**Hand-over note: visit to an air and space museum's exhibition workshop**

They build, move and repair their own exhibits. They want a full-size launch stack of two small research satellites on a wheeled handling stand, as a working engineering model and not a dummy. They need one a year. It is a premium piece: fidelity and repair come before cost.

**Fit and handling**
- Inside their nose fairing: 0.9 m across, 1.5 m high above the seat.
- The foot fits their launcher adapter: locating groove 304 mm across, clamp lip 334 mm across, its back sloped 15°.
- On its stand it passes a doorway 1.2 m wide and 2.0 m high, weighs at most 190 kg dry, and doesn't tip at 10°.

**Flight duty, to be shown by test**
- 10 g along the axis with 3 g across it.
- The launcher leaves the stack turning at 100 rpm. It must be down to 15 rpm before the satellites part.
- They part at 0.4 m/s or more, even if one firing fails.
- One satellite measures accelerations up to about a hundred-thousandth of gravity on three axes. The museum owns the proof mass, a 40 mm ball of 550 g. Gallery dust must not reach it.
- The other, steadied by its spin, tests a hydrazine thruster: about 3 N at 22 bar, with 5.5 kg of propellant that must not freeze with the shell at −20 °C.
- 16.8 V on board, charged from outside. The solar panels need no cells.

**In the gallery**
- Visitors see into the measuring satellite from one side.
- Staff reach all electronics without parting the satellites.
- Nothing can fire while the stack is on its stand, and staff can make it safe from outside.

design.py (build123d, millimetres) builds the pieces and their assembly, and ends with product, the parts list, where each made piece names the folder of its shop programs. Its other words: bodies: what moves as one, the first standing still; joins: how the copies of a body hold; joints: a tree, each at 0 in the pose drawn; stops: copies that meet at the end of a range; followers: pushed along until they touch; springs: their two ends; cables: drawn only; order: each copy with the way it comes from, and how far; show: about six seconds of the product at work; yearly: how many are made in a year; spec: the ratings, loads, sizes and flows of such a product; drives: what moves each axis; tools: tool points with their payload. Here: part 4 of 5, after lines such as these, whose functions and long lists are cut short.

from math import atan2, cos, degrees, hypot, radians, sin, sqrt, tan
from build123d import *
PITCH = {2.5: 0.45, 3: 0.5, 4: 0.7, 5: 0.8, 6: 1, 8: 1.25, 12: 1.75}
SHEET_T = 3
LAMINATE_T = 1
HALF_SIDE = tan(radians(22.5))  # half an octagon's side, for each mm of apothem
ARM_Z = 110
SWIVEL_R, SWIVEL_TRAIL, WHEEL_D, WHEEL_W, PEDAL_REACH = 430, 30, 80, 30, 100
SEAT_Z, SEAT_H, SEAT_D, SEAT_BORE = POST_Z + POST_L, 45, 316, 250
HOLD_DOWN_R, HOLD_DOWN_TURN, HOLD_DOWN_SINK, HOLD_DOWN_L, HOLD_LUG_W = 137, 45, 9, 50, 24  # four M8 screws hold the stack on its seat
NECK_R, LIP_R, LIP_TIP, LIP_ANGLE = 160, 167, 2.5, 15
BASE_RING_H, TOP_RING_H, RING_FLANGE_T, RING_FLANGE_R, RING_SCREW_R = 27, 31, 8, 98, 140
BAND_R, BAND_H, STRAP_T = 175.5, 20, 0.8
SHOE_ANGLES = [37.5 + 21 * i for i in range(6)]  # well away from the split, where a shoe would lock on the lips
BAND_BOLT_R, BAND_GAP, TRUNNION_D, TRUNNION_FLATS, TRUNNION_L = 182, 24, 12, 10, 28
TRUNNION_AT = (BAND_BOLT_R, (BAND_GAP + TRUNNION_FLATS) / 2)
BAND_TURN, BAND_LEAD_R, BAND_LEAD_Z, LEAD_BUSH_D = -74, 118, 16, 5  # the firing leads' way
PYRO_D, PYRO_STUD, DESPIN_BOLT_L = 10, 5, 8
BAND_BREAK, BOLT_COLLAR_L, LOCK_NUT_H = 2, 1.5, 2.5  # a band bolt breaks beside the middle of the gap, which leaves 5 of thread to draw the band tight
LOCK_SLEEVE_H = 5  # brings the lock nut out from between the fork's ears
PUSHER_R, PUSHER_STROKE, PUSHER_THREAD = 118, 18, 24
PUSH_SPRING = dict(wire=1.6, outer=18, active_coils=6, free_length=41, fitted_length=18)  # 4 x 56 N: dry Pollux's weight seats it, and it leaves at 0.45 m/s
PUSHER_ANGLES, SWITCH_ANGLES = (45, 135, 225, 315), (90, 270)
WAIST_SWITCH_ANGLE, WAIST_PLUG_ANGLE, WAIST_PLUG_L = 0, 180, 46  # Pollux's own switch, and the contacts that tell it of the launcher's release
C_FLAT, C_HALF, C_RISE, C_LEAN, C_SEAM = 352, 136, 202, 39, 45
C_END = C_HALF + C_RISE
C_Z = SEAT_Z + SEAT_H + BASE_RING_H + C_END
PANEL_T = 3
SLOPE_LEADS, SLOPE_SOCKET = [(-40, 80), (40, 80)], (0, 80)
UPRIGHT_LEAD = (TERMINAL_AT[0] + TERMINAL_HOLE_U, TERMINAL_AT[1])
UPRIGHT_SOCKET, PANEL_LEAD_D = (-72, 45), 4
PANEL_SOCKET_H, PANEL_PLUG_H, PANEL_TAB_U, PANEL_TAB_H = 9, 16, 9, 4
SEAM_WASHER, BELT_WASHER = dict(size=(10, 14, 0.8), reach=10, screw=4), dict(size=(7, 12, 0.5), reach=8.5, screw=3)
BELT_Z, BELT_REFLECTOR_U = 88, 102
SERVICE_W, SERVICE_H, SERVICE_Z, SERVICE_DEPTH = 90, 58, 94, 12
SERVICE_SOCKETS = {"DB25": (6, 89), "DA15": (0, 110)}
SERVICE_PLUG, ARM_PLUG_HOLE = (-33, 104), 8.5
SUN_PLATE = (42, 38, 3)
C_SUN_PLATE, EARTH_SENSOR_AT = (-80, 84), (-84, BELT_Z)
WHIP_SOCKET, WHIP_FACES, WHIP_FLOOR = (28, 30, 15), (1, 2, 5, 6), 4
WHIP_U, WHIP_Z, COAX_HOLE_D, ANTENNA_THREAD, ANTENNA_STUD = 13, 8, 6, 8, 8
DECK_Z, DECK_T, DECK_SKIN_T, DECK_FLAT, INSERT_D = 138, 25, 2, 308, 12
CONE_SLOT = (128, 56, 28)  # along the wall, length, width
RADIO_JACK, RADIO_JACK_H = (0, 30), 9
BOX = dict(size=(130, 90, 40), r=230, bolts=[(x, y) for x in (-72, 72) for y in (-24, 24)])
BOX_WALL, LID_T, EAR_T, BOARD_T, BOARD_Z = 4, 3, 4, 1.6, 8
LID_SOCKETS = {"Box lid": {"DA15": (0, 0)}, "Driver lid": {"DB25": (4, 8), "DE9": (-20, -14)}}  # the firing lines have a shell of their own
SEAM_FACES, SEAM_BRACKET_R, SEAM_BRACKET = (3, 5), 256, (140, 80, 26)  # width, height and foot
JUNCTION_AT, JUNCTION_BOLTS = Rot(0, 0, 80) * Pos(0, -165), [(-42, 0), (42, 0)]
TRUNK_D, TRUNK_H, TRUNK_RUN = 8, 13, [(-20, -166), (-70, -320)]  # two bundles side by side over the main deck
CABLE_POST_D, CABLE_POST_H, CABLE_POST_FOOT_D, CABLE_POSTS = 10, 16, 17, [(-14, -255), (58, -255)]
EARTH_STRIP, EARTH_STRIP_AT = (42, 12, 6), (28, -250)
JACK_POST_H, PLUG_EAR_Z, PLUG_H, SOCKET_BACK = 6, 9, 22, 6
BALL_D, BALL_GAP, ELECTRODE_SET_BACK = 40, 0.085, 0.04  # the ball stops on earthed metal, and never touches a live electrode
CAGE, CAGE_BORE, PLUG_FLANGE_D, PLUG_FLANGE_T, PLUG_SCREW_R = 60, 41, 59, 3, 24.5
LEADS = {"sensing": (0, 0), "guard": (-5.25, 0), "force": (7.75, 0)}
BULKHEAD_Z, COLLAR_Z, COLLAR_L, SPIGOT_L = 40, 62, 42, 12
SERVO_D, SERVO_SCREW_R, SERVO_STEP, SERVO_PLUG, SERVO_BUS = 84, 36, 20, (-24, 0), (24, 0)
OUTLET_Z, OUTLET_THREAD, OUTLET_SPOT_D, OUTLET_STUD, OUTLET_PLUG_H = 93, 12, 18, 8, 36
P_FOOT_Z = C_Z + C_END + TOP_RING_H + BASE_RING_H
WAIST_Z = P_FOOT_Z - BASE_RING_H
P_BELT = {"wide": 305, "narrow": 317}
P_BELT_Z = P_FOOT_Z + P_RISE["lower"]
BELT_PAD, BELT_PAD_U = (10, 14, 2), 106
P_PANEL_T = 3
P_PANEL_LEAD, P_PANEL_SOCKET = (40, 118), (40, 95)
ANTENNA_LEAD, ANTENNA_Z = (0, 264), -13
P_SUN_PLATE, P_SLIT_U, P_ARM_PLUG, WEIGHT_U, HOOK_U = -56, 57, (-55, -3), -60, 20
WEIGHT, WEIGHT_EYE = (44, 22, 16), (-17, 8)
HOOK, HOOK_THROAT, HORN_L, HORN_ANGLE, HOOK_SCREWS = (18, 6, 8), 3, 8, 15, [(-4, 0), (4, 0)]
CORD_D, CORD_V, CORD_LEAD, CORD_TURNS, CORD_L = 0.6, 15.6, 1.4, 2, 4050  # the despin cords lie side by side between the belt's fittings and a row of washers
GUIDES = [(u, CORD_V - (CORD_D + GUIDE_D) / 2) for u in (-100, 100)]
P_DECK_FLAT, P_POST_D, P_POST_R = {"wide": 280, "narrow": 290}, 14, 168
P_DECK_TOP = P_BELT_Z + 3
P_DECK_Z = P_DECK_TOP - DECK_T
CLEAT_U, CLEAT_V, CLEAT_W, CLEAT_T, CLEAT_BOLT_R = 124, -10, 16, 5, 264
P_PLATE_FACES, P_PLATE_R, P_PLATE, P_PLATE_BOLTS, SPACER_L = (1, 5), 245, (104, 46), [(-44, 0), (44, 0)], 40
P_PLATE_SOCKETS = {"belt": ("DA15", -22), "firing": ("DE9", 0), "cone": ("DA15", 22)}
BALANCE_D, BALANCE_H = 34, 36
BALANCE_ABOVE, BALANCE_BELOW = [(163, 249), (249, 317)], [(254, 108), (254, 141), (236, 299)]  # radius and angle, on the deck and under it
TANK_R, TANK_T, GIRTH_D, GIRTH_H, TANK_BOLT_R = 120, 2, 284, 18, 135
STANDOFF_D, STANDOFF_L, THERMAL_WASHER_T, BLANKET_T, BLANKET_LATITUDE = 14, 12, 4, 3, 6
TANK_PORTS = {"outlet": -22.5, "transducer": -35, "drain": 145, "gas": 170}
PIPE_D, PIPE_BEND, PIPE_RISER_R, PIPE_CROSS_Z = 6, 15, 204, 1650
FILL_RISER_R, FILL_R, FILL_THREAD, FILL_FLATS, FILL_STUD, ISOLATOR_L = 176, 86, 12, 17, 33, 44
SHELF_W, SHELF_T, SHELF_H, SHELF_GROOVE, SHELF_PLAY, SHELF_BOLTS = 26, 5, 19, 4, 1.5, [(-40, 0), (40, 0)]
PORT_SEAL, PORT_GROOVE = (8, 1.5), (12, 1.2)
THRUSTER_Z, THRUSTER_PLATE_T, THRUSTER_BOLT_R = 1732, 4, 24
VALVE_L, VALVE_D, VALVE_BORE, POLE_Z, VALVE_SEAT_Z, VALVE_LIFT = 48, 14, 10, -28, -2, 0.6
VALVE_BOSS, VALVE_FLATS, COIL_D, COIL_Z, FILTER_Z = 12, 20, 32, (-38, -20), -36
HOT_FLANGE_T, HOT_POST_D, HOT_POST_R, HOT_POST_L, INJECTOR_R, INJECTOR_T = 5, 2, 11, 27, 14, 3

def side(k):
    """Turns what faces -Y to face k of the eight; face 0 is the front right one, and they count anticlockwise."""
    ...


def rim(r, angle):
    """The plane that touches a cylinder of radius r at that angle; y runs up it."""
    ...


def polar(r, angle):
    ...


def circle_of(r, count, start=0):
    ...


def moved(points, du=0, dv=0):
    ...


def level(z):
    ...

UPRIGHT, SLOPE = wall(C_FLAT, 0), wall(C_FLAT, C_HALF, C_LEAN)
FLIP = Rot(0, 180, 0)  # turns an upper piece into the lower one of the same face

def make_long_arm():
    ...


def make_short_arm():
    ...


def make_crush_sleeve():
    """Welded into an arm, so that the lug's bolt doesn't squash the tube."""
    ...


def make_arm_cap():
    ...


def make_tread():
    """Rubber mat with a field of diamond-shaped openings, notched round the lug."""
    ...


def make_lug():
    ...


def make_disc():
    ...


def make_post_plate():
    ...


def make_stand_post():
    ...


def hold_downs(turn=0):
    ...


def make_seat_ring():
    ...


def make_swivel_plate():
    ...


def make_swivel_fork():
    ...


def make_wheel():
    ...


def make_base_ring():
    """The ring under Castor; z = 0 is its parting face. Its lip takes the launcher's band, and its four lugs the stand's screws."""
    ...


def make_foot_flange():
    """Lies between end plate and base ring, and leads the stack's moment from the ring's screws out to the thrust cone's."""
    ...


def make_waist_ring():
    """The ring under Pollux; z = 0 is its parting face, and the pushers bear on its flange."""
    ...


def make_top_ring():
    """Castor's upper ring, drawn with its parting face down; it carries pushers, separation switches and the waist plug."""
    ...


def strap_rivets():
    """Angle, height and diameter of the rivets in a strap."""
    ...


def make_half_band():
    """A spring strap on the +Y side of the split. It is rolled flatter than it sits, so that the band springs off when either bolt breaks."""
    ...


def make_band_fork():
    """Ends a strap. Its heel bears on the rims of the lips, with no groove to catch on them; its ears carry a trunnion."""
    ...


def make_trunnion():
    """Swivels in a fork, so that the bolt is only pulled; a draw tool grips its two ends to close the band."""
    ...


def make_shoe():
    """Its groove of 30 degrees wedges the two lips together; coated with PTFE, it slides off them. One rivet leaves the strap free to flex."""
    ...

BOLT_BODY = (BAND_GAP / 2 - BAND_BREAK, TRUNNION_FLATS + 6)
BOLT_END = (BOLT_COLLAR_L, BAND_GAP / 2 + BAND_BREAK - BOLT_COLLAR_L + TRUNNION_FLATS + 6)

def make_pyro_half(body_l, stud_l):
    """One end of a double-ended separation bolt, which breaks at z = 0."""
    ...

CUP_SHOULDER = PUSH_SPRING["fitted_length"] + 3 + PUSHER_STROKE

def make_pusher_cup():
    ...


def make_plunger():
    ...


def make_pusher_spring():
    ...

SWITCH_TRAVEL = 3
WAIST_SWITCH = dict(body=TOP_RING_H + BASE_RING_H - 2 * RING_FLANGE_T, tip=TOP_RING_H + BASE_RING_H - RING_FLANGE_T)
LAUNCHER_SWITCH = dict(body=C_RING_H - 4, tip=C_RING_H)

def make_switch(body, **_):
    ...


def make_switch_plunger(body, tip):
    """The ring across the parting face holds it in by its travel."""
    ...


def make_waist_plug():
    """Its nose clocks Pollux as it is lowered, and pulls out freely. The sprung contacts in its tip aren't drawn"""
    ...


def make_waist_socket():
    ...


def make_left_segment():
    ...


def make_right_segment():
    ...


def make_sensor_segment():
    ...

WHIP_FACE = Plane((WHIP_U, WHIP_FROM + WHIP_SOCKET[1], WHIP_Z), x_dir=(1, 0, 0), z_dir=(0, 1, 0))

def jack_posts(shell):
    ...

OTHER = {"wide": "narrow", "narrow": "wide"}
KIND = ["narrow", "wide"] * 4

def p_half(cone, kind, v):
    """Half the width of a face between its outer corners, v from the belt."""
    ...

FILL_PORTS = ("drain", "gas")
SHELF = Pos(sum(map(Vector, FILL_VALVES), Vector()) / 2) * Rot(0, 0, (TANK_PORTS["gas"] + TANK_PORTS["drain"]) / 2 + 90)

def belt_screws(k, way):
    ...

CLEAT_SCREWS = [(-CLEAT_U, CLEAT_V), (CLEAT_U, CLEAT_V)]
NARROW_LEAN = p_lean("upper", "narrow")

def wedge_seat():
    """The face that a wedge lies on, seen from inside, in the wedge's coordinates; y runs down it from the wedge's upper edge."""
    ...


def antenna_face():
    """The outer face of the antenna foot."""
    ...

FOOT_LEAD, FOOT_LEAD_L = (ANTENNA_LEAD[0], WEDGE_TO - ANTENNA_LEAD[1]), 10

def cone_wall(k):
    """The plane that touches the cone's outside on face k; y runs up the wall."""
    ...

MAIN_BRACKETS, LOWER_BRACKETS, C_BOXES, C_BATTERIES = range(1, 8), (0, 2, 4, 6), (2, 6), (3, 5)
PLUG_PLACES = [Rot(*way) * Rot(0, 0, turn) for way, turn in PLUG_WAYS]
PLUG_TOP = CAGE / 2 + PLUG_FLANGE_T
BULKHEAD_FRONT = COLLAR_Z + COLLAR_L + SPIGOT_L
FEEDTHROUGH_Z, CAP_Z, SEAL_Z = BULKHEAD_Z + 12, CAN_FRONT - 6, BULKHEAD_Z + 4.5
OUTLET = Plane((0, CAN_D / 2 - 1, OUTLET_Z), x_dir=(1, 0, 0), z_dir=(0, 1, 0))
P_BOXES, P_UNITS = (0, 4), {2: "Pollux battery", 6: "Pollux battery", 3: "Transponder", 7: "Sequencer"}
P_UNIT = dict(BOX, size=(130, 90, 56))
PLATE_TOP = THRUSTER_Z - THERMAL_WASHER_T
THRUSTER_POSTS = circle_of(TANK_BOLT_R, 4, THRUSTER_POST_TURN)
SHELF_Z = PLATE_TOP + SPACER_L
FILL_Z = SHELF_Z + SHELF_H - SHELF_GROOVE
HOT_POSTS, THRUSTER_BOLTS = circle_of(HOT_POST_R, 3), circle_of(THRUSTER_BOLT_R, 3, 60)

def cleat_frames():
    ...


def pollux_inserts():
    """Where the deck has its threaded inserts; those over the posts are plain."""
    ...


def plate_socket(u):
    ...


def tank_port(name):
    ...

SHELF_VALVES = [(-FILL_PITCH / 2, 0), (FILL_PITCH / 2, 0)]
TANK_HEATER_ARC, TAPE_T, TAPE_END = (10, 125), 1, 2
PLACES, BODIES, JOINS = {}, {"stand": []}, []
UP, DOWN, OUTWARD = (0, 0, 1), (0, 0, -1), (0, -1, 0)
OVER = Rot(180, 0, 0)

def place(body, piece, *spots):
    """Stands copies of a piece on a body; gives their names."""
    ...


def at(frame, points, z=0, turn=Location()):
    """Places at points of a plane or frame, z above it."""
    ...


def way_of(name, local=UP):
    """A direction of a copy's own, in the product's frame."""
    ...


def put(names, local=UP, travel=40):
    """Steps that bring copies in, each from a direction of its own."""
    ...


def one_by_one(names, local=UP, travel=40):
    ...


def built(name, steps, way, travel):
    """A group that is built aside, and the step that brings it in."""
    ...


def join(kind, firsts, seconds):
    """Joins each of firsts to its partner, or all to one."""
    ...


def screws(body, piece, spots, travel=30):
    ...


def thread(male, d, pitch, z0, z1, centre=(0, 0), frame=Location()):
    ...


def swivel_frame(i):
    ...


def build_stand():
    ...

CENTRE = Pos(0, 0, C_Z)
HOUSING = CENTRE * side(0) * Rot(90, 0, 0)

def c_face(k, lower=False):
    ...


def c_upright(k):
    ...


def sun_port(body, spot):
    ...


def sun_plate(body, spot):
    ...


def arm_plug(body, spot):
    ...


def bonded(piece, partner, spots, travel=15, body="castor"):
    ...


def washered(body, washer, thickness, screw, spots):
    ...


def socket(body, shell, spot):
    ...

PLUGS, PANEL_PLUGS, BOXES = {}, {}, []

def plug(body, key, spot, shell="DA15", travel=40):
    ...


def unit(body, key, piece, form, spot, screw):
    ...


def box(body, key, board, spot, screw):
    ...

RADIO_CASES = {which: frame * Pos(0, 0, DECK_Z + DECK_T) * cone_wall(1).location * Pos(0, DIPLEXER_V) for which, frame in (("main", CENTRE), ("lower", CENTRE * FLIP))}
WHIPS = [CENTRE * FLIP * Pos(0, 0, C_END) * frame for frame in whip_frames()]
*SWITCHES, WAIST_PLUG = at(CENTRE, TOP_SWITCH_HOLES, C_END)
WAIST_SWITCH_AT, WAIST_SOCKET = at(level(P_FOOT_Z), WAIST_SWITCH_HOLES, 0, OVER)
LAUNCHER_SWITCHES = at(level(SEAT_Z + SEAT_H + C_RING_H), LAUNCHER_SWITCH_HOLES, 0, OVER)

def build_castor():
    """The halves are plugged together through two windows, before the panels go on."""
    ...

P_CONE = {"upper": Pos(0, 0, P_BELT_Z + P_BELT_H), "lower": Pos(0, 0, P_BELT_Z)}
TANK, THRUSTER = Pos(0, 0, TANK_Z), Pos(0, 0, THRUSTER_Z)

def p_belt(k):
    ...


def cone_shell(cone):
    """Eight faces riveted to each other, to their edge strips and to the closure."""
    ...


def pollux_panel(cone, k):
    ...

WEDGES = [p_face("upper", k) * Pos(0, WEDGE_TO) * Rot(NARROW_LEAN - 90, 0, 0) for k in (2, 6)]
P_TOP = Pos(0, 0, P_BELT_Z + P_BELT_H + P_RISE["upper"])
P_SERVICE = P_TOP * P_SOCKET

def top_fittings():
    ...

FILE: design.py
def half_belt(k):
    """The half whose first face is k, with its sensors and its despin weight."""
    faces, weight = [p_belt((k + i) % 8) for i in range(4)], f"weight {1 if k == 6 else 2}"
    belt = place("pollux", "Half belt", Pos(0, 0, P_BELT_Z) * Rot(0, 0, 45 * (k - 6)))
    steps = put(belt) + sun_port("pollux", faces[1]) + sun_port("pollux", faces[3]) + sun_plate("pollux", faces[2] * Pos(P_SUN_PLATE, 0))
    slit = place("pollux", "Slit sensor", faces[2] * Pos(P_SLIT_U, 0))
    join("glue", slit, belt)
    steps += bonded("Belt pad", belt, [faces[2] * Pos(BELT_PAD_U, 0)], body="pollux")
    steps += put(slit) + arm_plug("pollux", faces[1] * Pos(*P_ARM_PLUG)) + put(place("pollux", "Cord hook", faces[0] * Pos(HOOK_U, 0)))
    steps += screws("pollux", "Pan screw M3x6", at(faces[0], moved(HOOK_SCREWS, HOOK_U), -SHEET_T, OVER))
    guides = place("pollux", "Dowel 3x8", *at(faces[0], GUIDES, -SHEET_T))  # they keep the cords in their lane
    join("press", guides, belt)
    steps += put(guides)
    spot = faces[0] * Pos(WEIGHT_U, 0)
    halves = place(weight, "Despin bolt end", spot * Pos(0, 0, DESPIN_BOLT_L / 2)) + place("pollux", "Despin bolt body", spot * Pos(0, 0, DESPIN_BOLT_L / 2) * OVER)
    steps += [{"put": halves, "from": way_of(halves[0]), "travel": 30}] + screws("pollux", "Nut M5", [spot * Pos(0, 0, -SHEET_T) * OVER])
    steps += put(place(weight, "Despin weight", spot))
    return built(f"half belt {k}", steps, way_of(belt[0], OUTWARD), 340)


def ported(piece, port, spot=Location()):
    """Screws a piece into a port of the tank, or into the one at spot, on its O-ring."""
    spot = TANK * tank_port(port).location if port else spot
    return put(place("pollux", "Port seal", spot * Pos(0, 0, PORT_GROOVE[1] / 2))) + put(place("pollux", piece, spot))


def tank():
    ring = place("pollux", "Girth ring", TANK)
    tubes = place("pollux", "Pick-up", TANK * Rot(0, 0, TANK_PORTS["outlet"]))
    tubes += place("pollux", "Dip tube", TANK * Rot(0, 0, TANK_PORTS["drain"]), TANK * Rot(0, 0, TANK_PORTS["gas"]) * OVER)
    domes, blankets = (place("pollux", piece, TANK, TANK * OVER) for piece in ("Tank half", "Tank blanket"))
    heaters = place("pollux", "Tank heater", TANK, TANK * Rot(0, 0, 180))
    join("weld", tubes + domes, ring)
    join("glue", heaters, ring)
    join("glue", blankets, domes)
    steps = put(ring) + one_by_one(tubes, (-1, 0, 0), 20) + put(domes, UP, 140) + put(blankets, UP, 140) + put(heaters, (*polar(1, sum(TANK_HEATER_ARC) / 2), 0))
    for piece, port in (("Isolation valve", "outlet"), ("Pressure transducer", "transducer"), ("Pipe fitting", "drain"), ("Pipe fitting", "gas")):
        steps += ported(piece, port)
    return steps


def thruster():
    flange, tube, injector, chamber = (place("pollux", piece, THRUSTER) for piece in ("Valve flange", "Feed tube", "Injector", "Chamber"))
    join("weld", chamber, injector)
    posts = place("pollux", "Hot post", *at(THRUSTER, HOT_POSTS))
    for end in (flange, injector):
        join("braze", tube + posts, end)
    bed = place("pollux", "Catalyst bed", THRUSTER)
    join("press", bed, chamber)  # packed in, and shut in between the injector's tip and the chamber's cone
    steps = built("brazed feed", put(flange) + put(tube + posts) + put(injector), UP, 30) + built("chamber", put(chamber) + put(bed, DOWN), UP, 30)
    body, sieve = place("pollux", "Valve body", THRUSTER), place("pollux", "Filter", THRUSTER)
    armature, poppet = place("armature", "Armature", THRUSTER), place("armature", "Poppet", THRUSTER)
    join("press", sieve, body)  # the flow keeps it on its shoulder
    valve = put(body) + put(sieve, DOWN) + put(place("pollux", "Valve spring", THRUSTER * Pos(0, 0, POLE_Z))) + put(armature) + put(poppet)
    valve += put(place("pollux", "Valve seal", THRUSTER * Pos(0, 0, 0.6 - VALVE_BOSS)))
    steps += built("valve", valve, DOWN, 30) + put(place("pollux", "Valve heater", THRUSTER), DOWN) + put(place("pollux", "Valve coil", THRUSTER), DOWN)
    return steps + screws("pollux", "Nut M14x1", [THRUSTER * Pos(0, 0, COIL_Z[0]) * OVER]) + ported("Pipe fitting", None, THRUSTER * Pos(0, 0, -VALVE_L) * OVER)


def valve_shelf():
    spot = Pos(0, 0, SHELF_Z) * SHELF
    steps = put(place("pollux", "Valve shelf", spot)) + put(place("pollux", "Fill valve", *at(spot, SHELF_VALVES, FILL_Z - SHELF_Z)))
    return steps + screws("pollux", "Nut M12x1", at(spot, SHELF_VALVES, 0, OVER))


def insulated(size, screw, spots):
    """Screws whose heads bear on insulating washers."""
    return washered("pollux", f"Thermal washer M{size}", THERMAL_WASHER_T, screw, spots)


def propulsion_unit():
    """Piped, proof-tested and leak-tested on the bench, where a spanner goes all round every union."""
    feed = place("pollux", "Feed pipe", Rot(0, 0, TANK_PORTS["outlet"]))
    fills = place("pollux", "Fill pipe", *[Rot(0, 0, TANK_PORTS[port]) for port in FILL_PORTS])
    steps = tank() + one_by_one(fills + feed, (1, 0, 0), 200)
    steps += put(place("pollux", "Thruster post", *at(TANK, THRUSTER_POSTS, GIRTH_H / 2)))
    steps += put(place("pollux", "Thruster plate", Pos(0, 0, PLATE_TOP - THRUSTER_PLATE_T)), UP, 60) + screws("pollux", "Cap screw M5x12", at(level(PLATE_TOP), THRUSTER_POSTS))
    steps += put(place("pollux", "Thermal washer M4", *at(level(PLATE_TOP), THRUSTER_BOLTS)), UP, 10)
    steps += built("thruster", thruster(), UP, 80) + insulated(4, "Cap screw M4x20", at(THRUSTER, THRUSTER_BOLTS, HOT_FLANGE_T))
    steps += put(place("pollux", "Spacer M5x40", *at(SHELF, SHELF_BOLTS, PLATE_TOP)))
    steps += built("valve shelf", valve_shelf(), UP, 40) + screws("pollux", "Cap screw M5x12", at(SHELF, SHELF_BOLTS, SHELF_Z + SHELF_T))
    # At each end of a pipe a nut swages a ferrule on to it
    join("crimp", ["Isolation valve-1", "Pipe fitting-3"], feed)
    join("crimp", ["Pipe fitting-1", "Pipe fitting-2", "Fill valve-1", "Fill valve-2"], fills + fills)
    tapes = place("pollux", "Pipe heater", *PLACES["Feed pipe"]) + place("pollux", "Fill heater", *PLACES["Fill pipe"])
    join("glue", tapes, feed + fills)
    return steps + [{"put": [tape], "in_place": "wound"} for tape in tapes]


P_PLATES = {k: side(k) * Pos(0, -P_PLATE_R, P_DECK_TOP + SPACER_L) for k in P_PLATE_FACES}


def pollux_deck():
    top, bolts = level(P_DECK_TOP), circle_of(TANK_BOLT_R, 8)
    skins = place("pollux", "Pollux deck", Pos(0, 0, P_DECK_Z), Pos(0, 0, P_DECK_TOP - DECK_SKIN_T))
    core = place("pollux", "Pollux deck core", Pos(0, 0, P_DECK_Z + DECK_SKIN_T))
    inserts = place("pollux", "Deck insert", *at(level(P_DECK_Z), pollux_inserts())) + place("pollux", "Plain insert", *at(level(P_DECK_Z), circle_of(P_POST_R, 8)))
    join("glue", skins + inserts, core)
    steps = put(skins[:1]) + put(core) + put(skins[1:]) + put(inserts) + put(place("pollux", "Tank standoff", *at(top, bolts)))
    steps += built("propulsion unit", propulsion_unit(), UP, 150) + insulated(5, "Cap screw M5x45", at(TANK, bolts, GIRTH_H / 2))
    for spot in P_PLATES.values():
        steps += put(place("pollux", "Spacer M5x40", *at(spot, P_PLATE_BOLTS, -SPACER_L)))
        steps += put(place("pollux", "Connector plate", spot)) + screws("pollux", "Cap screw M5x12", at(spot, P_PLATE_BOLTS, SHEET_T))
        for shell, u in P_PLATE_SOCKETS.values():
            steps += socket("pollux", shell, spot * plate_socket(u))
    for k, board in zip(P_BOXES, ("Power board", "Driver board")):
        steps += box("pollux", "pollux " + board, board, side(k) * Pos(0, -BOX["r"], P_DECK_TOP), "Cap screw M5x12")
    for k, piece in P_UNITS.items():
        steps += unit("pollux", ("pollux", k), piece, P_UNIT, side(k) * Pos(0, -BOX["r"], P_DECK_TOP), "Cap screw M5x12")
    masses = at(top, [polar(*spot) for spot in BALANCE_ABOVE]) + at(level(P_DECK_Z), [polar(*spot) for spot in BALANCE_BELOW], 0, OVER)
    steps += put(place("pollux", "Balance mass", *masses)) + screws("pollux", "Cap screw M5x45", [spot * Pos(0, 0, BALANCE_H) for spot in masses], 50)
    cleats = [top.location * frame for frame in cleat_frames()]
    return steps + put(place("pollux", "Deck cleat", *cleats)) + screws("pollux", "Cap screw M5x12", [spot * Pos(0, -CLEAT_BOLT_R, CLEAT_T) for spot in cleats])


def belt_row(first, way):
    """The screws along one edge of a half belt."""
    spots = [spot for k in range(first, first + 4) for spot in at(p_belt(k % 8), belt_screws(k % 8, way), turn=Rot(0, 0, 90 + 90 * way))]
    return washered("pollux", "Belt washer", BELT_WASHER["size"][2], "Pan screw M3x8", spots)


def build_pollux():
    """The upper cone is set against one half belt, and the other half closes on it from the side. Belts and cones are then plugged in through the windows, and the panels go on last."""
    posts = circle_of(P_POST_R, 8)
    steps = cone_shell("lower") + put(place("pollux", "Deck post", *at(level(P_FOOT_Z + SHEET_T), posts)))
    steps += washered("pollux", "Washer M5", 1, "Cap screw M5x12", at(level(P_FOOT_Z), posts, 0, OVER))
    steps += put(place("pollux", "Waist ring", Pos(0, 0, WAIST_Z)), DOWN) + screws("pollux", "Cap screw M6x10", at(level(P_FOOT_Z + SHEET_T), circle_of(RING_SCREW_R, 8, 22.5)))
    steps += put(place("pollux", "Separation switch", WAIST_SWITCH_AT) + place("switch 3", "Switch plunger", WAIST_SWITCH_AT)) + screws("pollux", "Waist socket", [WAIST_SOCKET])
    steps += built("pollux deck", pollux_deck(), UP, 200) + screws("pollux", "Cap screw M5x35", at(level(P_DECK_TOP), posts), 40)
    steps += half_belt(6) + belt_row(6, -1) + built("upper cone", cone_shell("upper") + top_fittings(), UP, 300) + belt_row(6, 1)
    steps += half_belt(2) + belt_row(2, -1) + belt_row(2, 1)
    steps += screws("pollux", "Flat screw M3x10", [spot for k in (1, 3, 5, 7) for spot in at(p_belt(k), CLEAT_SCREWS)])
    steps += bonded("Drip seal", ["Top closure-1"], [P_TOP * SHELF], 40, "pollux")
    for k, spot in P_PLATES.items():
        for name, (shell, u) in P_PLATE_SOCKETS.items():
            steps += plug("pollux", (name, k), spot * plate_socket(u), shell, 110)
    return steps + [step for cone in P_CONE for k in (1, 3, 5, 7) for step in pollux_panel(cone, k)]


PUSHERS = at(CENTRE, [polar(PUSHER_R, a) for a in PUSHER_ANGLES], C_END)
BANDS = {"right band": Pos(0, 0, WAIST_Z) * Rot(0, 0, BAND_TURN), "left band": Pos(0, 0, WAIST_Z) * Rot(0, 0, BAND_TURN + 180)}


HOLD_DOWNS = at(level(SEAT_Z + HOLD_DOWN_SINK), hold_downs(), 0, OVER)


def hold_castor():
    return put([place(f"hold-down {i + 1}", "Cap screw M8x50", spot)[0] for i, spot in enumerate(HOLD_DOWNS)], UP, 70)


def fit_pushers():
    steps = put(place("castor", "Pusher spring", *PUSHERS))
    steps += put([place(f"pusher {i + 1}", "Plunger", spot * Pos(0, 0, PUSH_SPRING["fitted_length"]))[0] for i, spot in enumerate(PUSHERS)])
    return steps + put(place("castor", "Pusher cup", *PUSHERS), UP, 60)


def half_band(body, frame):
    """A strap with its shoes, and at each end a fork with its trunnion."""
    band, ends = place(body, "Half band", frame), (frame, frame * FLIP)
    shoes, forks = place(body, "Shoe", *[frame * Rot(0, 0, a) for a in SHOE_ANGLES]), place(body, "Band fork", *ends)
    steps = put(band) + put(shoes + forks, (-1, 0, 0), 20)
    for d, piece in ((2, "Band rivet 2x7"), (3, "Band rivet 3x8.5")):
        steps += screws(body, piece, [frame * rim(BAND_R, angle).location * Pos(0, z) for angle, z, size in strap_rivets() if size == d], 15)
    steps += put(place(body, "Trunnion", *[end * Pos(*TRUNNION_AT) for end in ends]))
    return built(body, steps, way_of(band[0], (0, 1, 0)), 200)


def fit_band():
    """A bolt's body is shouldered on one trunnion. The nut on its other end draws the band tight, to 3 kN, and the thin nut then locks it."""
    steps, halves, nuts, locks = [], {}, {}, []
    for body, frame in BANDS.items():
        studs = [frame * Pos(way * BAND_BOLT_R, 0) * Rot(-90, 0, 0) for way in (1, -1)]
        halves[body] = place(body, "Band bolt body", studs[0] * Pos(0, 0, BAND_BREAK)) + place(body, "Band bolt end", studs[1] * Pos(0, 0, -BAND_BREAK))
        sleeve = studs[1] * Pos(0, 0, BAND_GAP / 2 - LOCK_SLEEVE_H)
        locks += [place(body, "Thin nut M5", sleeve * Pos(0, 0, -LOCK_NUT_H)) + place(body, "Lock sleeve", sleeve)]
        nuts[body] = place(body, "Nut M5", *[spot * Pos(0, 0, BAND_GAP / 2 + TRUNNION_FLATS) for spot in studs])
        steps += half_band(body, frame)
    bolts = []
    for i, (a, b, lock) in enumerate(zip(halves["right band"], halves["left band"][::-1], locks[::-1])):
        bolts += built(f"band bolt {i + 1}", [{"put": [a, b]}] + one_by_one(lock, UP, 30), way_of(b), 30)
    return steps[:2] + bolts + put(nuts["right band"], UP, 15) + steps[2:] + put(nuts["left band"], UP, 15)


ORDER = build_stand() + built("castor", build_castor(), UP, 60) + hold_castor() + fit_pushers() + built("pollux", build_pollux(), UP, 60) + fit_band()


# ---------------------------------------------------------------- the product

STEEL, SHEET, PLATE, STAINLESS = "mild steel S235", "aluminium 5052-H32", "aluminium 6061-T6", "stainless steel 304"
BRASS, TITANIUM = "brass C360", "titanium grade 2"
BLUE, BLACK, BRIGHT, GILT = "#1f327e paint", "#26282a anodised aluminium", "aluminium", "gold"
CHROMATE, TAN, PANEL, LAMINATE = "#cdc08e anodised aluminium", "#c4b48c anodised aluminium", "#b4b9c0 anodised aluminium", "#9aa872 plastic"


def made(name, material, finish, **more):
    return {"folder": name.lower().replace(" ", "_").replace("-", "_"), "material": material, "finish": finish, **more}


def jack_threads(form):
    top = form["size"][2] + 1 + JACK_POST_H
    return [thread(False, 3, 0.5, top, top - JACK_POST_H + 1, p) for p in jack_posts("DA15")]


def copies(piece, name):
    return [spot * piece for spot in PLACES[name]]


def point(frame, x=0, y=0, z=0):
    return tuple((frame * Pos(x, y, z)).position)


def slide(name, on, moves, frame, local, travel, **more):
    axis = tuple((frame * Pos(*local)).position - frame.position)
    return {"name": name, "type": "slide", "on": on, "moves": moves, "at": point(frame), "axis": axis, "range": travel, **more}


BAND_OPEN = {"right band": 60, "left band": 60}
LIFT_OFF = 120


def unscrewed(by):
    """The hold-down screws, so many mm down from Castor's ring; they leave its threads after 14."""
    return {f"hold-down {i + 1}": by / PITCH[8] * 360 for i in range(len(HOLD_DOWNS))}


SCREWS_OUT = unscrewed(15 + LIFT_OFF)
JOINTS = [
    *[{"name": f"swivel {i + 1}", "type": "hinge", "on": "stand", "moves": f"fork {i + 1}", "at": point(swivel_frame(i), z=ARM_Z - 12), "axis": UP} for i in range(4)],
    *[{"name": f"wheel {i + 1}", "type": "hinge", "on": f"fork {i + 1}", "moves": f"wheel {i + 1}", "at": point(swivel_frame(i), SWIVEL_TRAIL, 0, WHEEL_D / 2), "axis": way_of(f"Wheel-{i + 1}")} for i in range(4)],
    *[{"name": name, "type": "screw", "on": "castor", "moves": name, "at": point(spot), "axis": DOWN, "pitch": PITCH[8], "range": [0, turns], "comes_out": True} for (name, turns), spot in zip(SCREWS_OUT.items(), HOLD_DOWNS)],
    slide("release", "stand", "castor", Pos(0, 0, SEAT_Z + SEAT_H), UP, [0, LIFT_OFF], comes_out=True, after=SCREWS_OUT, holds_by=["Cap screw M8x50-1", "Base ring-1"]),
    slide("ball", "castor", "ball", HOUSING, UP, [-BALL_GAP, BALL_GAP]),
    *[slide(body, "castor", body, frame, (0, 1, 0), [0, 200], comes_out=True, holds_by=[f"Band bolt body-{1 + i}", f"Band bolt end-{2 - i}"]) for i, (body, frame) in enumerate(BANDS.items())],
    {"name": "separation", "type": "turn-slide", "on": "castor", "moves": "pollux", "at": (0, 0, WAIST_Z), "axis": UP, "range": {"slide": [0, 300], "turn": [-180, 180]}, "comes_out": True, "after": {**BAND_OPEN, "separation.slide": 70}, "holds_by": ["Shoe-1", "Waist ring-1"]},
    *[slide(f"pusher {i + 1}", "castor", f"pusher {i + 1}", spot * Pos(0, 0, CUP_SHOULDER), UP, [0, PUSHER_STROKE]) for i, spot in enumerate(PUSHERS)],
    *[slide(f"switch {i + 1}", on, f"switch {i + 1}", spot * Pos(0, 0, WAIST_SWITCH["body"]), UP, [0, SWITCH_TRAVEL]) for i, (on, spot) in enumerate(zip(("castor", "castor", "pollux"), (*SWITCHES, WAIST_SWITCH_AT)))],
    *[slide(f"launcher switch {i + 1}", "castor", f"launcher switch {i + 1}", spot * Pos(0, 0, LAUNCHER_SWITCH["body"]), UP, [0, SWITCH_TRAVEL]) for i, spot in enumerate(LAUNCHER_SWITCHES)],
    *[slide(f"despin {i + 1}", "pollux", f"weight {i + 1}", p_belt(k) * Pos(WEIGHT_U, 0), UP, [0, CORD_L], comes_out=True, holds_by=[f"Despin bolt body-{i + 1}", f"Despin bolt end-{i + 1}"]) for i, k in enumerate((6, 2))],
    slide("valve", "pollux", "armature", THRUSTER * Pos(0, 0, POLE_Z + 10), DOWN, [0, VALVE_LIFT]),
]


CABLES, YELLOW, WHITE = [], "#e0bc3c plastic", "#e6e2d4 plastic"
BELT_LANE, LANE_Z, PANEL_LANE, PANEL_SAG_Z = 310, 60, 322, -100  # where Castor's upper harness and its upright panels' leads run
P_LANE_DEPTH, P_LANE_V = 22, 5  # where the leads of Pollux's half belts run
SENSING_LOOP = (-40, (11, 17), 1.5)  # makes the nearest electrode's lead as long as the farthest one's


def cable(body, d, finish, corners, last_body=None):
    """A cable from corner to corner, each rounded to three and a half diameters."""
    corners = [Vector(c) for c in corners]
    ways = [(b - a).normalized() for a, b in zip(corners, corners[1:])]
    through = [(corners[0], ways[0])]
    for corner, before, after in zip(corners[1:], ways, ways[1:]):
        back = 3.5 * d * tan(radians(before.get_angle(after) / 2))
        through += [(corner - before * back, before), (corner + after * back, after)]
    through = [[body, tuple(spot), tuple(way)] for spot, way in through]
    CABLES.append({"d": d, "finish": finish, "through": through + [[last_body or body, tuple(corners[-1]), tuple(ways[-1])]]})


def points(frame, *spots):
    return [point(frame, *spot) for spot in spots]


def into_plug(key, x, y, rise):
    """The last two corners of a cable that ends in a plug's hood."""
    return points(PLUGS[key], (x, y, PLUG_H + rise), (x, y, PLUG_H))


def into_socket(key, x, y, drop):
    """The last two corners of a cable that ends on the back of a plug's socket."""
    return points(PLUGS[key], (x, y, -SOCKET_BACK - drop), (x, y, -SOCKET_BACK))


def from_panel(key, x, rise):
    """The first two corners of a cable that leaves a solar panel's plug."""
    return points(PANEL_PLUGS[key], (x, 0, PANEL_PLUG_H), (x, 0, PANEL_PLUG_H + rise))


def panel_lead(body, d, key, hole, top, way):
    """From a panel's outside through a hole to one tab of its socket."""
    spot, low = PANEL_PLUGS[key], PANEL_TAB_H + 4 * d
    cable(body, d, WHITE, points(spot, (*hole, -top), (*hole, low), (way * PANEL_TAB_U, 0, low), (way * PANEL_TAB_U, 0, PANEL_TAB_H)))


def round_the_belt(k0, k1, z, lane=BELT_LANE):
    """The corners that lie between two of Castor's faces."""
    way = 1 if k1 > k0 else -1
    return [point(c_face(k), way * lane * HALF_SIDE, -lane, z) for k in range(k0, k1, way)]


def to_seam(k0, k1, x, z, shell="DC37"):
    """From face k0 behind the belt, and down to the seam plug on face k1."""
    down = into_plug((k1, shell), x, 0, BELT_LANE - SEAM_BRACKET_R - PLUG_H)
    return round_the_belt(k0, k1, z) + [(*down[0][:2], C_Z + z), *down]


def castor_panels():
    """Each row of panels is chained from plug to plug, with a loop between them."""
    for row, faces in (("upper", range(1, 8)), ("lower", range(8)), ("upright", range(1, 8))):
        for k in faces:
            if row == "upright":
                panel_lead("castor", 2, (row, k), (UPRIGHT_LEAD[0] - UPRIGHT_SOCKET[0], UPRIGHT_SOCKET[1] - UPRIGHT_LEAD[1]), PANEL_T + 2, -1)
            for u, _ in SLOPE_LEADS if row != "upright" else []:
                panel_lead("castor", 1, (row, k), (u, 0), PANEL_T + LAMINATE_T, u / abs(u))
        for a, b in zip(faces, faces[1:]):
            way = -1 if row == "lower" else 1
            if row == "upright":
                loop = round_the_belt(a, b, PANEL_SAG_Z, PANEL_LANE)
                loop = [point(c_face(a), UPRIGHT_SOCKET[0] + 20, -PANEL_LANE, PANEL_SAG_Z), *loop]
            else:
                loop = [point(c_face(k, row == "lower") * SLOPE.location, side_of * 45, 150, -36) for k, side_of in ((a, way), (b, -way))]
            cable("castor", 2, WHITE, from_panel((row, a), 2.5 * way, 14) + loop + from_panel((row, b), -2.5 * way, 14)[::-1])


def castor_lower_harness():
    """All that the lower half needs from the upper comes to the backs of the seam sockets."""
    def to_socket(k, seam, x, shell="DC37"):
        beside_battery = 95 * (k - seam)
        return points(c_face(seam), (beside_battery, -205, 39), (beside_battery, -205, -45)) + into_socket((seam, shell), x, 0, 30)

    for a, b in ((1, 2), (6, 7)):
        cable("castor", 5, YELLOW, into_plug(a, 4, 0, 30)[::-1] + into_plug(b, -4, 0, 30))
    tag_u, tag_v, neck = EARTH_STRIP_AT[0] + 6 - EARTH_STRIP[0] / 2, EARTH_STRIP_AT[1], CABLE_POST_H - 6.5 - DECK_Z
    to_earth = [(-88, -245, 24), (-88, -262, -20), (-28, -260, neck), (0, -260, neck), (tag_u - 1.6, tag_v - 1.2, 4 - DECK_Z)]
    cable("castor", 3, WHITE, into_plug(7, 4, 0, 15)[::-1] + points(c_face(0), *to_earth))
    for seam in SEAM_FACES:
        for way in (-1, 1):
            cable("castor", 5, YELLOW, into_plug(seam + way, -4 * way, 0, 30)[::-1] + to_socket(seam + way, seam, -8 * way))
    cable("castor", 2.5, WHITE, from_panel(("upright", 3), 0, 100) + into_socket((3, "DC37"), 18, 0, 20))
    past_deck = points(c_face(3), (90, -DECK_FLAT - 4, -DECK_Z - DECK_T - 6), (90, -DECK_FLAT - 4, -100), (90, -225, -100))
    cable("castor", 2.5, WHITE, from_panel(("lower", 3), 0, 14) + past_deck + into_socket((3, "DC37"), -18, 0, 20))
    for spot, x in zip(LAUNCHER_SWITCHES, (8, -8)):
        through_deck = points(CENTRE, (x, 0, -DECK_Z - DECK_T - 25), (x, 0, -DECK_Z + 25))
        cable("castor", 3, YELLOW, points(spot, (0, 0, 0), (0, 0, -22)) + through_deck + into_socket((5, "DC37"), 2.5 * x, 0, 20))
    for seam, k in ((3, 2), (5, 6)):
        cable("castor", 2, YELLOW, into_jack(k, 25)[::-1] + to_socket(k, seam, 0, "3W3"))
    past_deck = points(c_face(5), (-90, -230, -100), (-90, -DECK_FLAT - 4, -100), (-90, -DECK_FLAT - 4, -DECK_Z - DECK_T - 6))
    under_deck = [point(c_face(k), u, -240, -DECK_Z - DECK_T - 6) for k, u in ((6, 0), (7, 50))]
    cable("castor", 2, YELLOW, into_socket((5, "3W3"), 7, 0, 20)[::-1] + past_deck + under_deck + points(RADIO_CASES["lower"], (0, -58, 11), (0, -39, 11)))


def castor_upper_harness():
    front, junction = c_face(0), CENTRE * Pos(0, 0, DECK_Z + DECK_T) * JUNCTION_AT
    on_deck, inward = DECK_Z + DECK_T + 7, BELT_LANE - C_FLAT
    power, driver = "castor Power board", "castor Driver board"

    def from_junction(x, y, rise):
        return points(junction, (x, y, EAR_T + 22), (x, y, EAR_T + 22 + rise))

    def from_box(key, k, x):
        """Out of a box's plug, and into the lane behind the belt."""
        return into_plug(key, x, 0, 20)[::-1] + points(c_face(k), (x, -BELT_LANE, LANE_Z - 7))

    cable("castor", 5, YELLOW, from_box(power, 2, 0) + round_the_belt(2, 6, LANE_Z - 7) + from_box(driver, 6, 0)[::-1])
    cable("castor", 5, YELLOW, from_box(power, 2, 5) + to_seam(2, 3, 10, LANE_Z - 12))
    cable("castor", 4, YELLOW, from_box(driver, 6, -6) + to_seam(6, 5, -10, LANE_Z - 12))
    near, far = C_BATTERIES
    cable("castor", 4, YELLOW, into_plug(far, 0, 3, 24)[::-1] + into_plug(near, -4.5, 3, 24))
    cable("castor", 4, YELLOW, into_plug(near, 0, 3, 24)[::-1] + points(c_face(near), (-100, -230, -33), (-100, -230, 52)) + into_plug(power, -5, 0, 22))
    for k in range(1, 8):
        cable("castor", 2, WHITE, points(c_upright(k), (0, BELT_Z, -16), (0, BELT_Z, inward), (0, LANE_Z + k, inward)) + to_seam(k, 3 if k < 5 else 5, 3 * k - 12, LANE_Z + k))
    cable("castor", 2.5, WHITE, points(c_upright(6), (*EARTH_SENSOR_AT, 0), (*EARTH_SENSOR_AT, inward)) + to_seam(6, 5, -6, LANE_Z + 9))
    cable("castor", 5, YELLOW, points(HOUSING * OUTLET.location, (0, 0, OUTLET_PLUG_H), (0, 0, OUTLET_PLUG_H + 20)) + points(c_face(1), (0, -BELT_LANE, LANE_Z + 15)) + to_seam(1, 3, -10, LANE_Z + 15))
    # service panel; the firing lines go from their own plug by way of the arm plug to the junction block
    behind, (arm_u, arm_v) = -SHEET_T - SERVICE_DEPTH, SERVICE_PLUG
    cable("castor", 2, WHITE, points(c_upright(0), (*C_SUN_PLATE, 0), (*C_SUN_PLATE, -20)) + to_seam(8, 5, 12, LANE_Z + 12))
    for key, x, dv in ((driver, 6, -2), ("castor firing", 0, 2)):
        cable("castor", 2.5, WHITE, points(c_upright(0), (arm_u, arm_v + dv, behind - 10), (arm_u, arm_v + dv, -60), (-150, 70 + dv, -170)) + into_plug(key, x, 0, 22))
    over_edge = points(front, (80, -314, arm_v), (76, -314, on_deck), (104, -230, on_deck))
    cable("castor", 2.5, YELLOW, points(c_upright(0), (arm_u + 2, arm_v, behind - 10), (arm_u + 2, arm_v, -38)) + over_edge + from_junction(8.5, -7, 22)[::-1])
    test, charge = (points(c_upright(0), (u, v, behind - SOCKET_BACK), (u, v, -70)) for u, v in SERVICE_SOCKETS.values())
    cable("castor", 4, YELLOW, test + to_seam(8, 5, 8, LANE_Z + 16))
    cable("castor", 4, YELLOW, charge + points(c_upright(0), (120, 67, -140)) + into_plug(power, 5, 5, 19))
    # over the main deck and down past its edge
    tied = DECK_Z + DECK_T + TRUNK_H
    inner, outer = ([(x + way * (TRUNK_D + 0.5) / 2, y, tied) for x, y in TRUNK_RUN] for way in (1, -1))
    down = [(-70, -320, 50)]
    up_again = [(-92, -300, -25), (-66, -300, -80), (-60, -280, -130), (20, -175, -130), (48, -140, -100), (72, -94, -55), (72, -94, LANE_Z + 6)]
    cable("castor", TRUNK_D, YELLOW, points(junction, (-33, -5, 15), (-85, -5, 13)) + points(front, (50, -176, on_deck), *inner, *down, *up_again) + to_seam(1, 3, 0, LANE_Z + 6))
    beside = [(46, -164, on_deck + 7), (-21, -156, tied), outer[1], (-78.5, -320, LANE_Z - 4)]
    cable("castor", TRUNK_D, YELLOW, points(junction, (-33, 5, 15), (-76, 5, 15)) + points(front, *beside) + to_seam(8, 5, 0, LANE_Z - 4))
    cable("castor", 4, YELLOW, from_junction(-8.5, -7, 22) + points(front, (100, -230, on_deck), (72, -314, on_deck), (76, -314, 70), (170, -190, 52)) + into_plug(power, 0, -5, 22))
    cable("castor", 2, WHITE, from_panel(("upper", 1), -2.5, 14) + from_junction(25.5, 0, 14)[::-1])
    # up the cone, through its slot, to the switches, the waist plug and the band's bolts
    wall_frame = CENTRE * Pos(0, 0, DECK_Z + DECK_T) * cone_wall(0).location

    def up_the_cone(i):
        x = 4.2 * i - 6.3
        return from_junction(-8.5, 2.5 + 3 * i - 3, 18 + 2 * i) + points(front, (84, -146 + x, on_deck), (30, -138 + x, on_deck)) + points(wall_frame, (x + 6, 45, 8), (x - 2, CONE_SLOT[0], 8), (x - 2, CONE_SLOT[0] + 2, -30))

    for i, angle in zip((3, 2, 1.5), (*SWITCH_ANGLES, WAIST_PLUG_ANGLE)):
        cable("castor", 3.5, YELLOW, up_the_cone(i) + points(CENTRE, (*polar(PUSHER_R - 10, angle), C_END - 36), (*polar(PUSHER_R, angle), C_END - 14), (*polar(PUSHER_R, angle), C_END)))
    for i, frame in enumerate(BANDS.values()):
        outlet = frame * Pos(0, 0, -TOP_RING_H)
        z = TOP_RING_H - BAND_LEAD_Z
        out = [(BAND_LEAD_R - 22, 0, -34), (BAND_LEAD_R, 0, -16), (BAND_LEAD_R, 0, z), (NECK_R + 4, 0, z), (BAND_BOLT_R, BAND_BREAK + 2, z), (BAND_BOLT_R, BAND_BREAK + 2, TOP_RING_H - PYRO_D / 2)]
        cable("castor", 2, YELLOW, up_the_cone(1 - i) + points(outlet, *out))


def into_jack(key, rise):
    """The last two corners of a coaxial cable that ends on a radio."""
    return points(PLUGS[key], (*RADIO_JACK, RADIO_JACK_H + rise), (*RADIO_JACK, RADIO_JACK_H))


def radio_cables():
    """50 ohm coaxial cables. Those of the four whips are cut to one length; their slack and the SMA plugs aren't drawn"""
    front, on_deck, hybrid = c_face(0), DECK_Z + DECK_T + 5, RADIO_CASES["lower"]

    for port, u, k0, k1, x in ((7, 64, 0, 3, 0), (0, -58, 8, 5, 0), (-7, -61, 8, 5, 7)):
        over_edge = points(front, (70 + port, -200, on_deck), (u + 20, -296, on_deck), (u, -314, on_deck), (u, -314, LANE_Z - 10 - x / 3))
        cable("castor", 2, YELLOW, points(RADIO_CASES["main"], (port, -39, 11), (port, -58, 11)) + over_edge + to_seam(k0, k1, x, LANE_Z - 10 - x / 3, "3W3"))
    for k, whip, (way, y) in zip(WHIP_FACES, WHIPS, ((-1, -10), (1, -10), (1, 10), (-1, 10))):
        through = points(whip, (WHIP_U, WHIP_FACE.origin.Y - ANTENNA_STUD, WHIP_Z), (WHIP_U, 0, WHIP_Z), (WHIP_U, 0, -40))
        between = range(k + 1, 6) if way > 0 else range(k - 1, -2 if k < 6 else k, -1)
        round_cone = [point(c_face(j, True), 0, -170, C_END - 65 + y) for j in between]
        cable("castor", 2, YELLOW, through + round_cone + points(hybrid, (40 * way, y, 11), (15 * way, y, 11)))
    seat = WEDGES[0] * wedge_seat().location
    knee = (ANTENNA_Z - wedge_seat().from_local_coords((*FOOT_LEAD, 0)).Z) / sin(radians(NARROW_LEAN))
    cable("pollux", 2, YELLOW, points(WEDGES[0] * antenna_face().location, (0, 0, -ANTENNA_STUD)) + points(seat, (*FOOT_LEAD, -knee), (*FOOT_LEAD, 14), (35, FOOT_LEAD[1], 16)) + into_jack(("pollux", 3), 50))


def accelerometer_wiring():
    """The sensing leads are screened; each screen is driven, and is open at the electrode's end."""
    inner, over = FEEDTHROUGH_Z - 10, BULKHEAD_Z - 3.5
    loop_x, (out_y, back_y), loop_z = SENSING_LOOP
    loop = [(loop_x, out_y, over), (loop_x, out_y, loop_z), (loop_x, back_y, loop_z), (loop_x, back_y, over)]
    for i, way in enumerate(PLUG_PLACES):
        for j, (r, _) in enumerate(LEADS.values()):
            pin, free = (Vector(point(way, r, 0, PLUG_TOP + h)) for h in (0, 3.5 if i < 2 else 5))
            aside = loop * (j == 0) if i == 0 else [(CAGE / 2 + 11, 4 * j - 12, free.Z), (CAGE / 2 + 11, 4 * j - 12, over)] if i == 1 else [(free.X, free.Y, over)]
            end = polar(5.5, degrees(atan2(*(aside[-1][1::-1] if aside else (1, -1)))) + 12 * j)
            cable("castor", 0.4 if j else 0.8, WHITE, points(HOUSING, pin, free, *aside, (*end, over), (*end, inner)))
    boards = [BULKHEAD_FRONT + SERVO_STEP + i * (SERVO_STEP + BOARD_T) + BOARD_T for i in range(3)]
    for y, z in zip((-2.2, 0, 2.2), boards):
        cable("castor", 2, WHITE, points(HOUSING, (-2, y, FEEDTHROUGH_Z + 6), (-2, y, z + 15), (*SERVO_PLUG, z + 15), (*SERVO_PLUG, z + 6)))
        out = [(*SERVO_BUS, z + 6), (*SERVO_BUS, z + 15), (2, y, z + 15), (2, y, OUTLET_Z + y), (2, OUTLET.origin.Y - OUTLET_STUD, OUTLET_Z + y)]
        cable("castor", 2, YELLOW, points(HOUSING, *out))


def box_wiring():
    """From the sockets in each lid to the connectors on the board. The supply's wires, of 0.5 mm2, are drawn one by one."""
    back = BOX["size"][2] + LID_T - SOCKET_BACK
    for body, spot, cover, sockets in BOXES:
        for name, (x, y) in sockets.items():
            u, v = LID_SOCKETS[cover]["DE9" if name.startswith("Bolt") else next(iter(LID_SOCKETS[cover]))]
            for pin in (-2, 2) if name in ("Battery", "Array", "Bus", "12 V") else (0,):
                start = (u + (x - u) / 3.5 + pin / 2, v + (y - v) / 12)
                cable(body, 1.6, WHITE, points(spot, (*start, back), (*start, back - 6), (x + pin, y, back - 6), (x + pin, y, BOARD_Z + BOARD_T + 6)))


def over_the_plate(name, k, x=0):
    """From the gap inside Pollux's belt into a plug on a connector plate."""
    u = P_PLATE_SOCKETS[name][1] + x
    return points(P_PLATES[k], (u, P_PLATE_R + P_LANE_DEPTH - P_BELT["wide"], -10), (u, -21, 42)) + into_plug((name, k), 0, -x, 17)


def pollux_shell_leads():
    """Each half belt and each cone has leads of its own, which end in plugs."""
    def along_belt(k0, k1, u, v, depth):
        halves = {kind: sqrt(2) * (P_BELT[OTHER[kind]] - P_LANE_DEPTH) - P_BELT[kind] + P_LANE_DEPTH for kind in OTHER}
        return points(p_belt(k0 % 8), (u, v, -depth), (u, v, -P_LANE_DEPTH)) + [point(p_belt(k % 8), halves[KIND[k % 8]], P_LANE_V, -P_LANE_DEPTH) for k in range(k0, k1)]

    arm_u, arm_v = P_ARM_PLUG
    for plate in P_PLATE_FACES:
        first = plate - 3
        cable("pollux", 1.6, WHITE, along_belt(first, first + 1, WEIGHT_U, 0, 8) + along_belt(first + 1, first + 1, arm_u - 2, arm_v, 10)[::-1])
        cable("pollux", 2, WHITE, along_belt(first + 1, plate, arm_u, arm_v - 2, 10) + over_the_plate("firing", plate))
        for i, (k, *end) in enumerate(((1, arm_u + 2, arm_v, 10), (1, 0, 0, 16), (2, P_SUN_PLATE, 0, 0), (2, P_SLIT_U, 0, 12), (3, 0, 0, 16))):
            cable("pollux", 1.6, WHITE, along_belt(first + k, plate, *end) + over_the_plate("belt", plate, 2 * i - 4))
    down_the_cone = points(P_SERVICE, (0, 0, -SOCKET_BACK), (0, 0, -30)) + [point(side(1), P_PLATE_SOCKETS["cone"][1], -125, THRUSTER_Z + 12)]
    cable("pollux", 4, YELLOW, down_the_cone + into_plug(("cone", 1), 0, 0, 28))
    for spot, x in ((WAIST_SWITCH_AT, -2), (WAIST_SOCKET, 2)):
        u = P_PLATE_SOCKETS["cone"][1] + x
        past_deck = points(side(5), (u, -140, P_FOOT_Z + 40), (u, P_LANE_DEPTH - P_BELT["wide"], P_DECK_Z - 3))
        cable("pollux", 2, WHITE, points(spot, (0, 0, 0), (0, 0, -30)) + past_deck + over_the_plate("cone", 5, x))


def pollux_deck_harness():
    keys = {0: "pollux Power board", 4: "pollux Driver board", **{k: ("pollux", k) for k in P_UNITS}}
    lane = P_DECK_TOP + 102

    def down_to(k, x, y, z=lane):
        """The corner above face k's plug, or that of another name, and the plug."""
        end = point(PLUGS[keys.get(k, k)], x, y, PLUG_H)
        return [(*end[:2], z), end]

    def round_to(k0, k1, z):
        return [point(side(k), 0, -205, z) for k in range(k0, k1, 1 if k1 > k0 else -1)[1:]]

    def from_plate(name, k, target, z):
        """From a socket's back to the lane, and on to the face before the target."""
        u = (1 if target > k else -1) * 60 + P_PLATE_SOCKETS[name][1] / 5
        return into_socket((name, k), 0, 0, 16)[::-1] + points(side(k), (u, -205, P_DECK_TOP + 21), (u, -205, z)) + round_to(k, target, z)

    for a, b in ((2, 3), (3, 4), (4, 6), (6, 7), (7, 8)):
        cable("pollux", 5, YELLOW, down_to(a, 4, 3)[::-1] + round_to(a, b, lane) + down_to(b % 8, -4, 3))
    for k, x in zip(P_PLATE_FACES, (-2, 2)):
        cable("pollux", 2, WHITE, from_plate("firing", k, 4, lane + 14) + down_to("pollux firing", x, 0, lane - 10))
        cable("pollux", 1.6, WHITE, from_plate("belt", k, 4, lane + 11) + down_to(4, 4 * x, 4, lane - 10))
        cable("pollux", 3, WHITE, from_plate("belt", k, 7 if k > 4 else -1, lane + 6) + down_to(7, x, -4, lane - 4))
    cable("pollux", 4, YELLOW, from_plate("cone", 1, 0, lane - 8) + down_to(0, 0, 4, lane - 8))
    cable("pollux", 2.5, WHITE, from_plate("cone", 5, 4, lane - 8) + down_to(4, 8, -4, lane - 8))
    for k, target in ((1, 2), (3, 3), (5, 6), (7, 7)):  # the solar panels' leads, each with its loop
        loops = {cone: from_panel(("pollux " + cone, k), 0, 8) + points(PANEL_PLUGS["pollux " + cone, k], (-80, -25, 24), (-80, -5, 24), (0, 20, 24)) for cone in P_CONE}
        edge = -P_DECK_FLAT["wide"] - 3
        past_deck = points(side(k), (-56, edge, P_DECK_Z - 3), (-56, edge, lane - 40), (-36, -245, lane - 8))
        cable("pollux", 1.6, WHITE, loops["upper"] + down_to(target, 5, -2, lane - 6))
        cable("pollux", 1.6, WHITE, loops["lower"] + past_deck + down_to(target, 2, -2, lane - 8))
        for cone in P_CONE:
            panel_lead("pollux", 1.6, ("pollux " + cone, k), (0, P_PANEL_SOCKET[1] - P_PANEL_LEAD[1]), P_PANEL_T + LAMINATE_T, 1)
    for z, r, x in ((sum(COIL_Z) / 2, COIL_D / 2, -2), (COIL_Z[1] + 2.5, 10, 2)):
        cable("pollux", 2, WHITE, points(THRUSTER * side(4), (x, -r, z), (x, -60, z), (x + 22, -135, z)) + down_to(4, x, -1, lane))
    cable("pollux", 2.5, WHITE, points(TANK * tank_port("transducer").location, (0, 0, 42), (0, 0, 56), (0, 73, 56)) + down_to(0, 5, -1, lane - 8))
    cable("pollux", 2, WHITE, points(TANK * tank_port("outlet").location, (0, 8.5, 20), (0, 85, 20)) + round_to(1, 4, lane + 4) + down_to(4, 5, -1, lane - 8))
    # heaters
    for angle, k in ((TANK_HEATER_ARC[1] - 10, 4), (TANK_HEATER_ARC[0] + 190, 7)):
        cable("pollux", 1.6, WHITE, points(TANK * rim(GIRTH_D / 2 + 1, angle).location, (0, 0, 0), (0, 0, 12), (0, 85, 12)) + round_to(k, 4, lane + 4) + down_to(4, -5, -1, lane - 8))
    tape_r = PIPE_D / 2 + TAPE_T
    on_feed = Pos(0, 0, lane + 8) * rim(PIPE_RISER_R, TANK_PORTS["outlet"]).location
    cable("pollux", 1.6, WHITE, points(on_feed, (tape_r, 0, 0), (30, 0, 0)) + round_to(1, 4, lane + 8) + down_to(4, -2, 4, lane - 8))
    for port in FILL_PORTS:
        on_fill = Pos(0, 0, lane + 8) * rim(FILL_RISER_R, TANK_PORTS[port]).location
        cable("pollux", 1.6, WHITE, points(on_fill, (0, 0, tape_r), (0, 0, 26)) + down_to(4, 2, 4, lane - 8))


def despin_cords():
    """Each goes twice round the belt, from its hook to its weight. Fired before the two satellites part, they take nine tenths of the stack's spin. Their eyes aren't drawn"""
    length, width, _ = HOOK
    for i, first in enumerate((6, 2)):
        behind = HOOK_U - length / 2 - 1.2
        corners = points(p_belt(first), (behind, -width / 2, 1.5), (behind, width / 2 + 1, 1.5), (GUIDES[1][0], CORD_V, 0.5))
        for n in range(8 * CORD_TURNS):
            k, v = (first + n) % 8, CORD_V + CORD_LEAD * (n + 0.5) / 8
            if k % 4 == 0:
                corners += [point(p_belt(k), P_SUN_PLATE + way * SUN_PLATE[0] / 2, v, SUN_PLATE[2] + 0.4) for way in (-1, 1)]
            corners += [point(p_belt(k), p_half("upper", KIND[k], 0), v, 0.5)]
        u, z = WEIGHT_U + WEIGHT_EYE[0], WEIGHT_EYE[1]
        cable("pollux", CORD_D, "steel", corners + points(p_belt(first), (GUIDES[0][0], CORD_V, 1), (u, CORD_V, z), (u, 0, z)), f"weight {i + 1}")


castor_upper_harness()
castor_lower_harness()
castor_panels()
radio_cables()
accelerometer_wiring()
box_wiring()
pollux_shell_leads()
pollux_deck_harness()
despin_cords()


if __name__ == "__main__":
    assembly = Compound(children=[
        *copies(make_long_arm(), "Long arm"),  # Long arm
        *copies(make_short_arm(), "Short arm"),  # Short arm
        *copies(make_crush_sleeve(), "Crush sleeve"),  # Crush sleeve
        *copies(make_arm_cap(), "Arm cap"),  # Arm cap
        *copies(make_lug(), "Lug"),  # Lug
        *copies(make_post_plate(), "Post plate"),  # Post plate
        *copies(make_disc(), "Disc"),  # Disc
        *copies(make_stand_post(), "Stand post"),  # Stand post
        *copies(make_tread(), "Tread"),  # Tread
        *copies(make_seat_ring(), "Seat ring"),  # Seat ring
        *copies(make_swivel_plate(), "Swivel plate"),  # Swivel plate
        *copies(make_swivel_fork(), "Swivel fork"),  # Swivel fork
        *copies(make_wheel(), "Wheel"),  # Wheel
        *copies(make_base_ring(), "Base ring"),  # Base ring
        *copies(make_foot_flange(), "Foot flange"),  # Foot flange
        *copies(make_waist_ring(), "Waist ring"),  # Waist ring
        *copies(make_top_ring(), "Top ring"),  # Top ring
        *copies(make_half_band(), "Half band"),  # Half band
        *copies(make_band_fork(), "Band fork"),  # Band fork
        *copies(make_trunnion(), "Trunnion"),  # Trunnion
        *copies(make_shoe(), "Shoe"),  # Shoe
        *copies(make_pyro_half(*BOLT_BODY), "Band bolt body"),  # Band bolt body
        *copies(make_pyro_half(*BOLT_END), "Band bolt end"),  # Band bolt end
        *copies(make_pusher_cup(), "Pusher cup"),  # Pusher cup
        *copies(make_plunger(), "Plunger"),  # Plunger
        *copies(make_pusher_spring(), "Pusher spring"),  # Pusher spring
        *copies(make_switch(**WAIST_SWITCH), "Separation switch"),  # Separation switch
        *copies(make_switch_plunger(**WAIST_SWITCH), "Switch plunger"),  # Switch plunger
        *copies(make_switch(**LAUNCHER_SWITCH), "Launcher switch"),  # Launcher switch
        *copies(make_switch_plunger(**LAUNCHER_SWITCH), "Launcher plunger"),  # Launcher plunger
        *copies(make_waist_plug(), "Waist plug"),  # Waist plug
        *copies(make_waist_socket(), "Waist socket"),  # Waist socket
        *copies(make_left_segment(), "Left segment"),  # Left segment
        *copies(make_right_segment(), "Right segment"),  # Right segment
        *copies(make_sensor_segment(), "Sensor segment"),  # Sensor segment
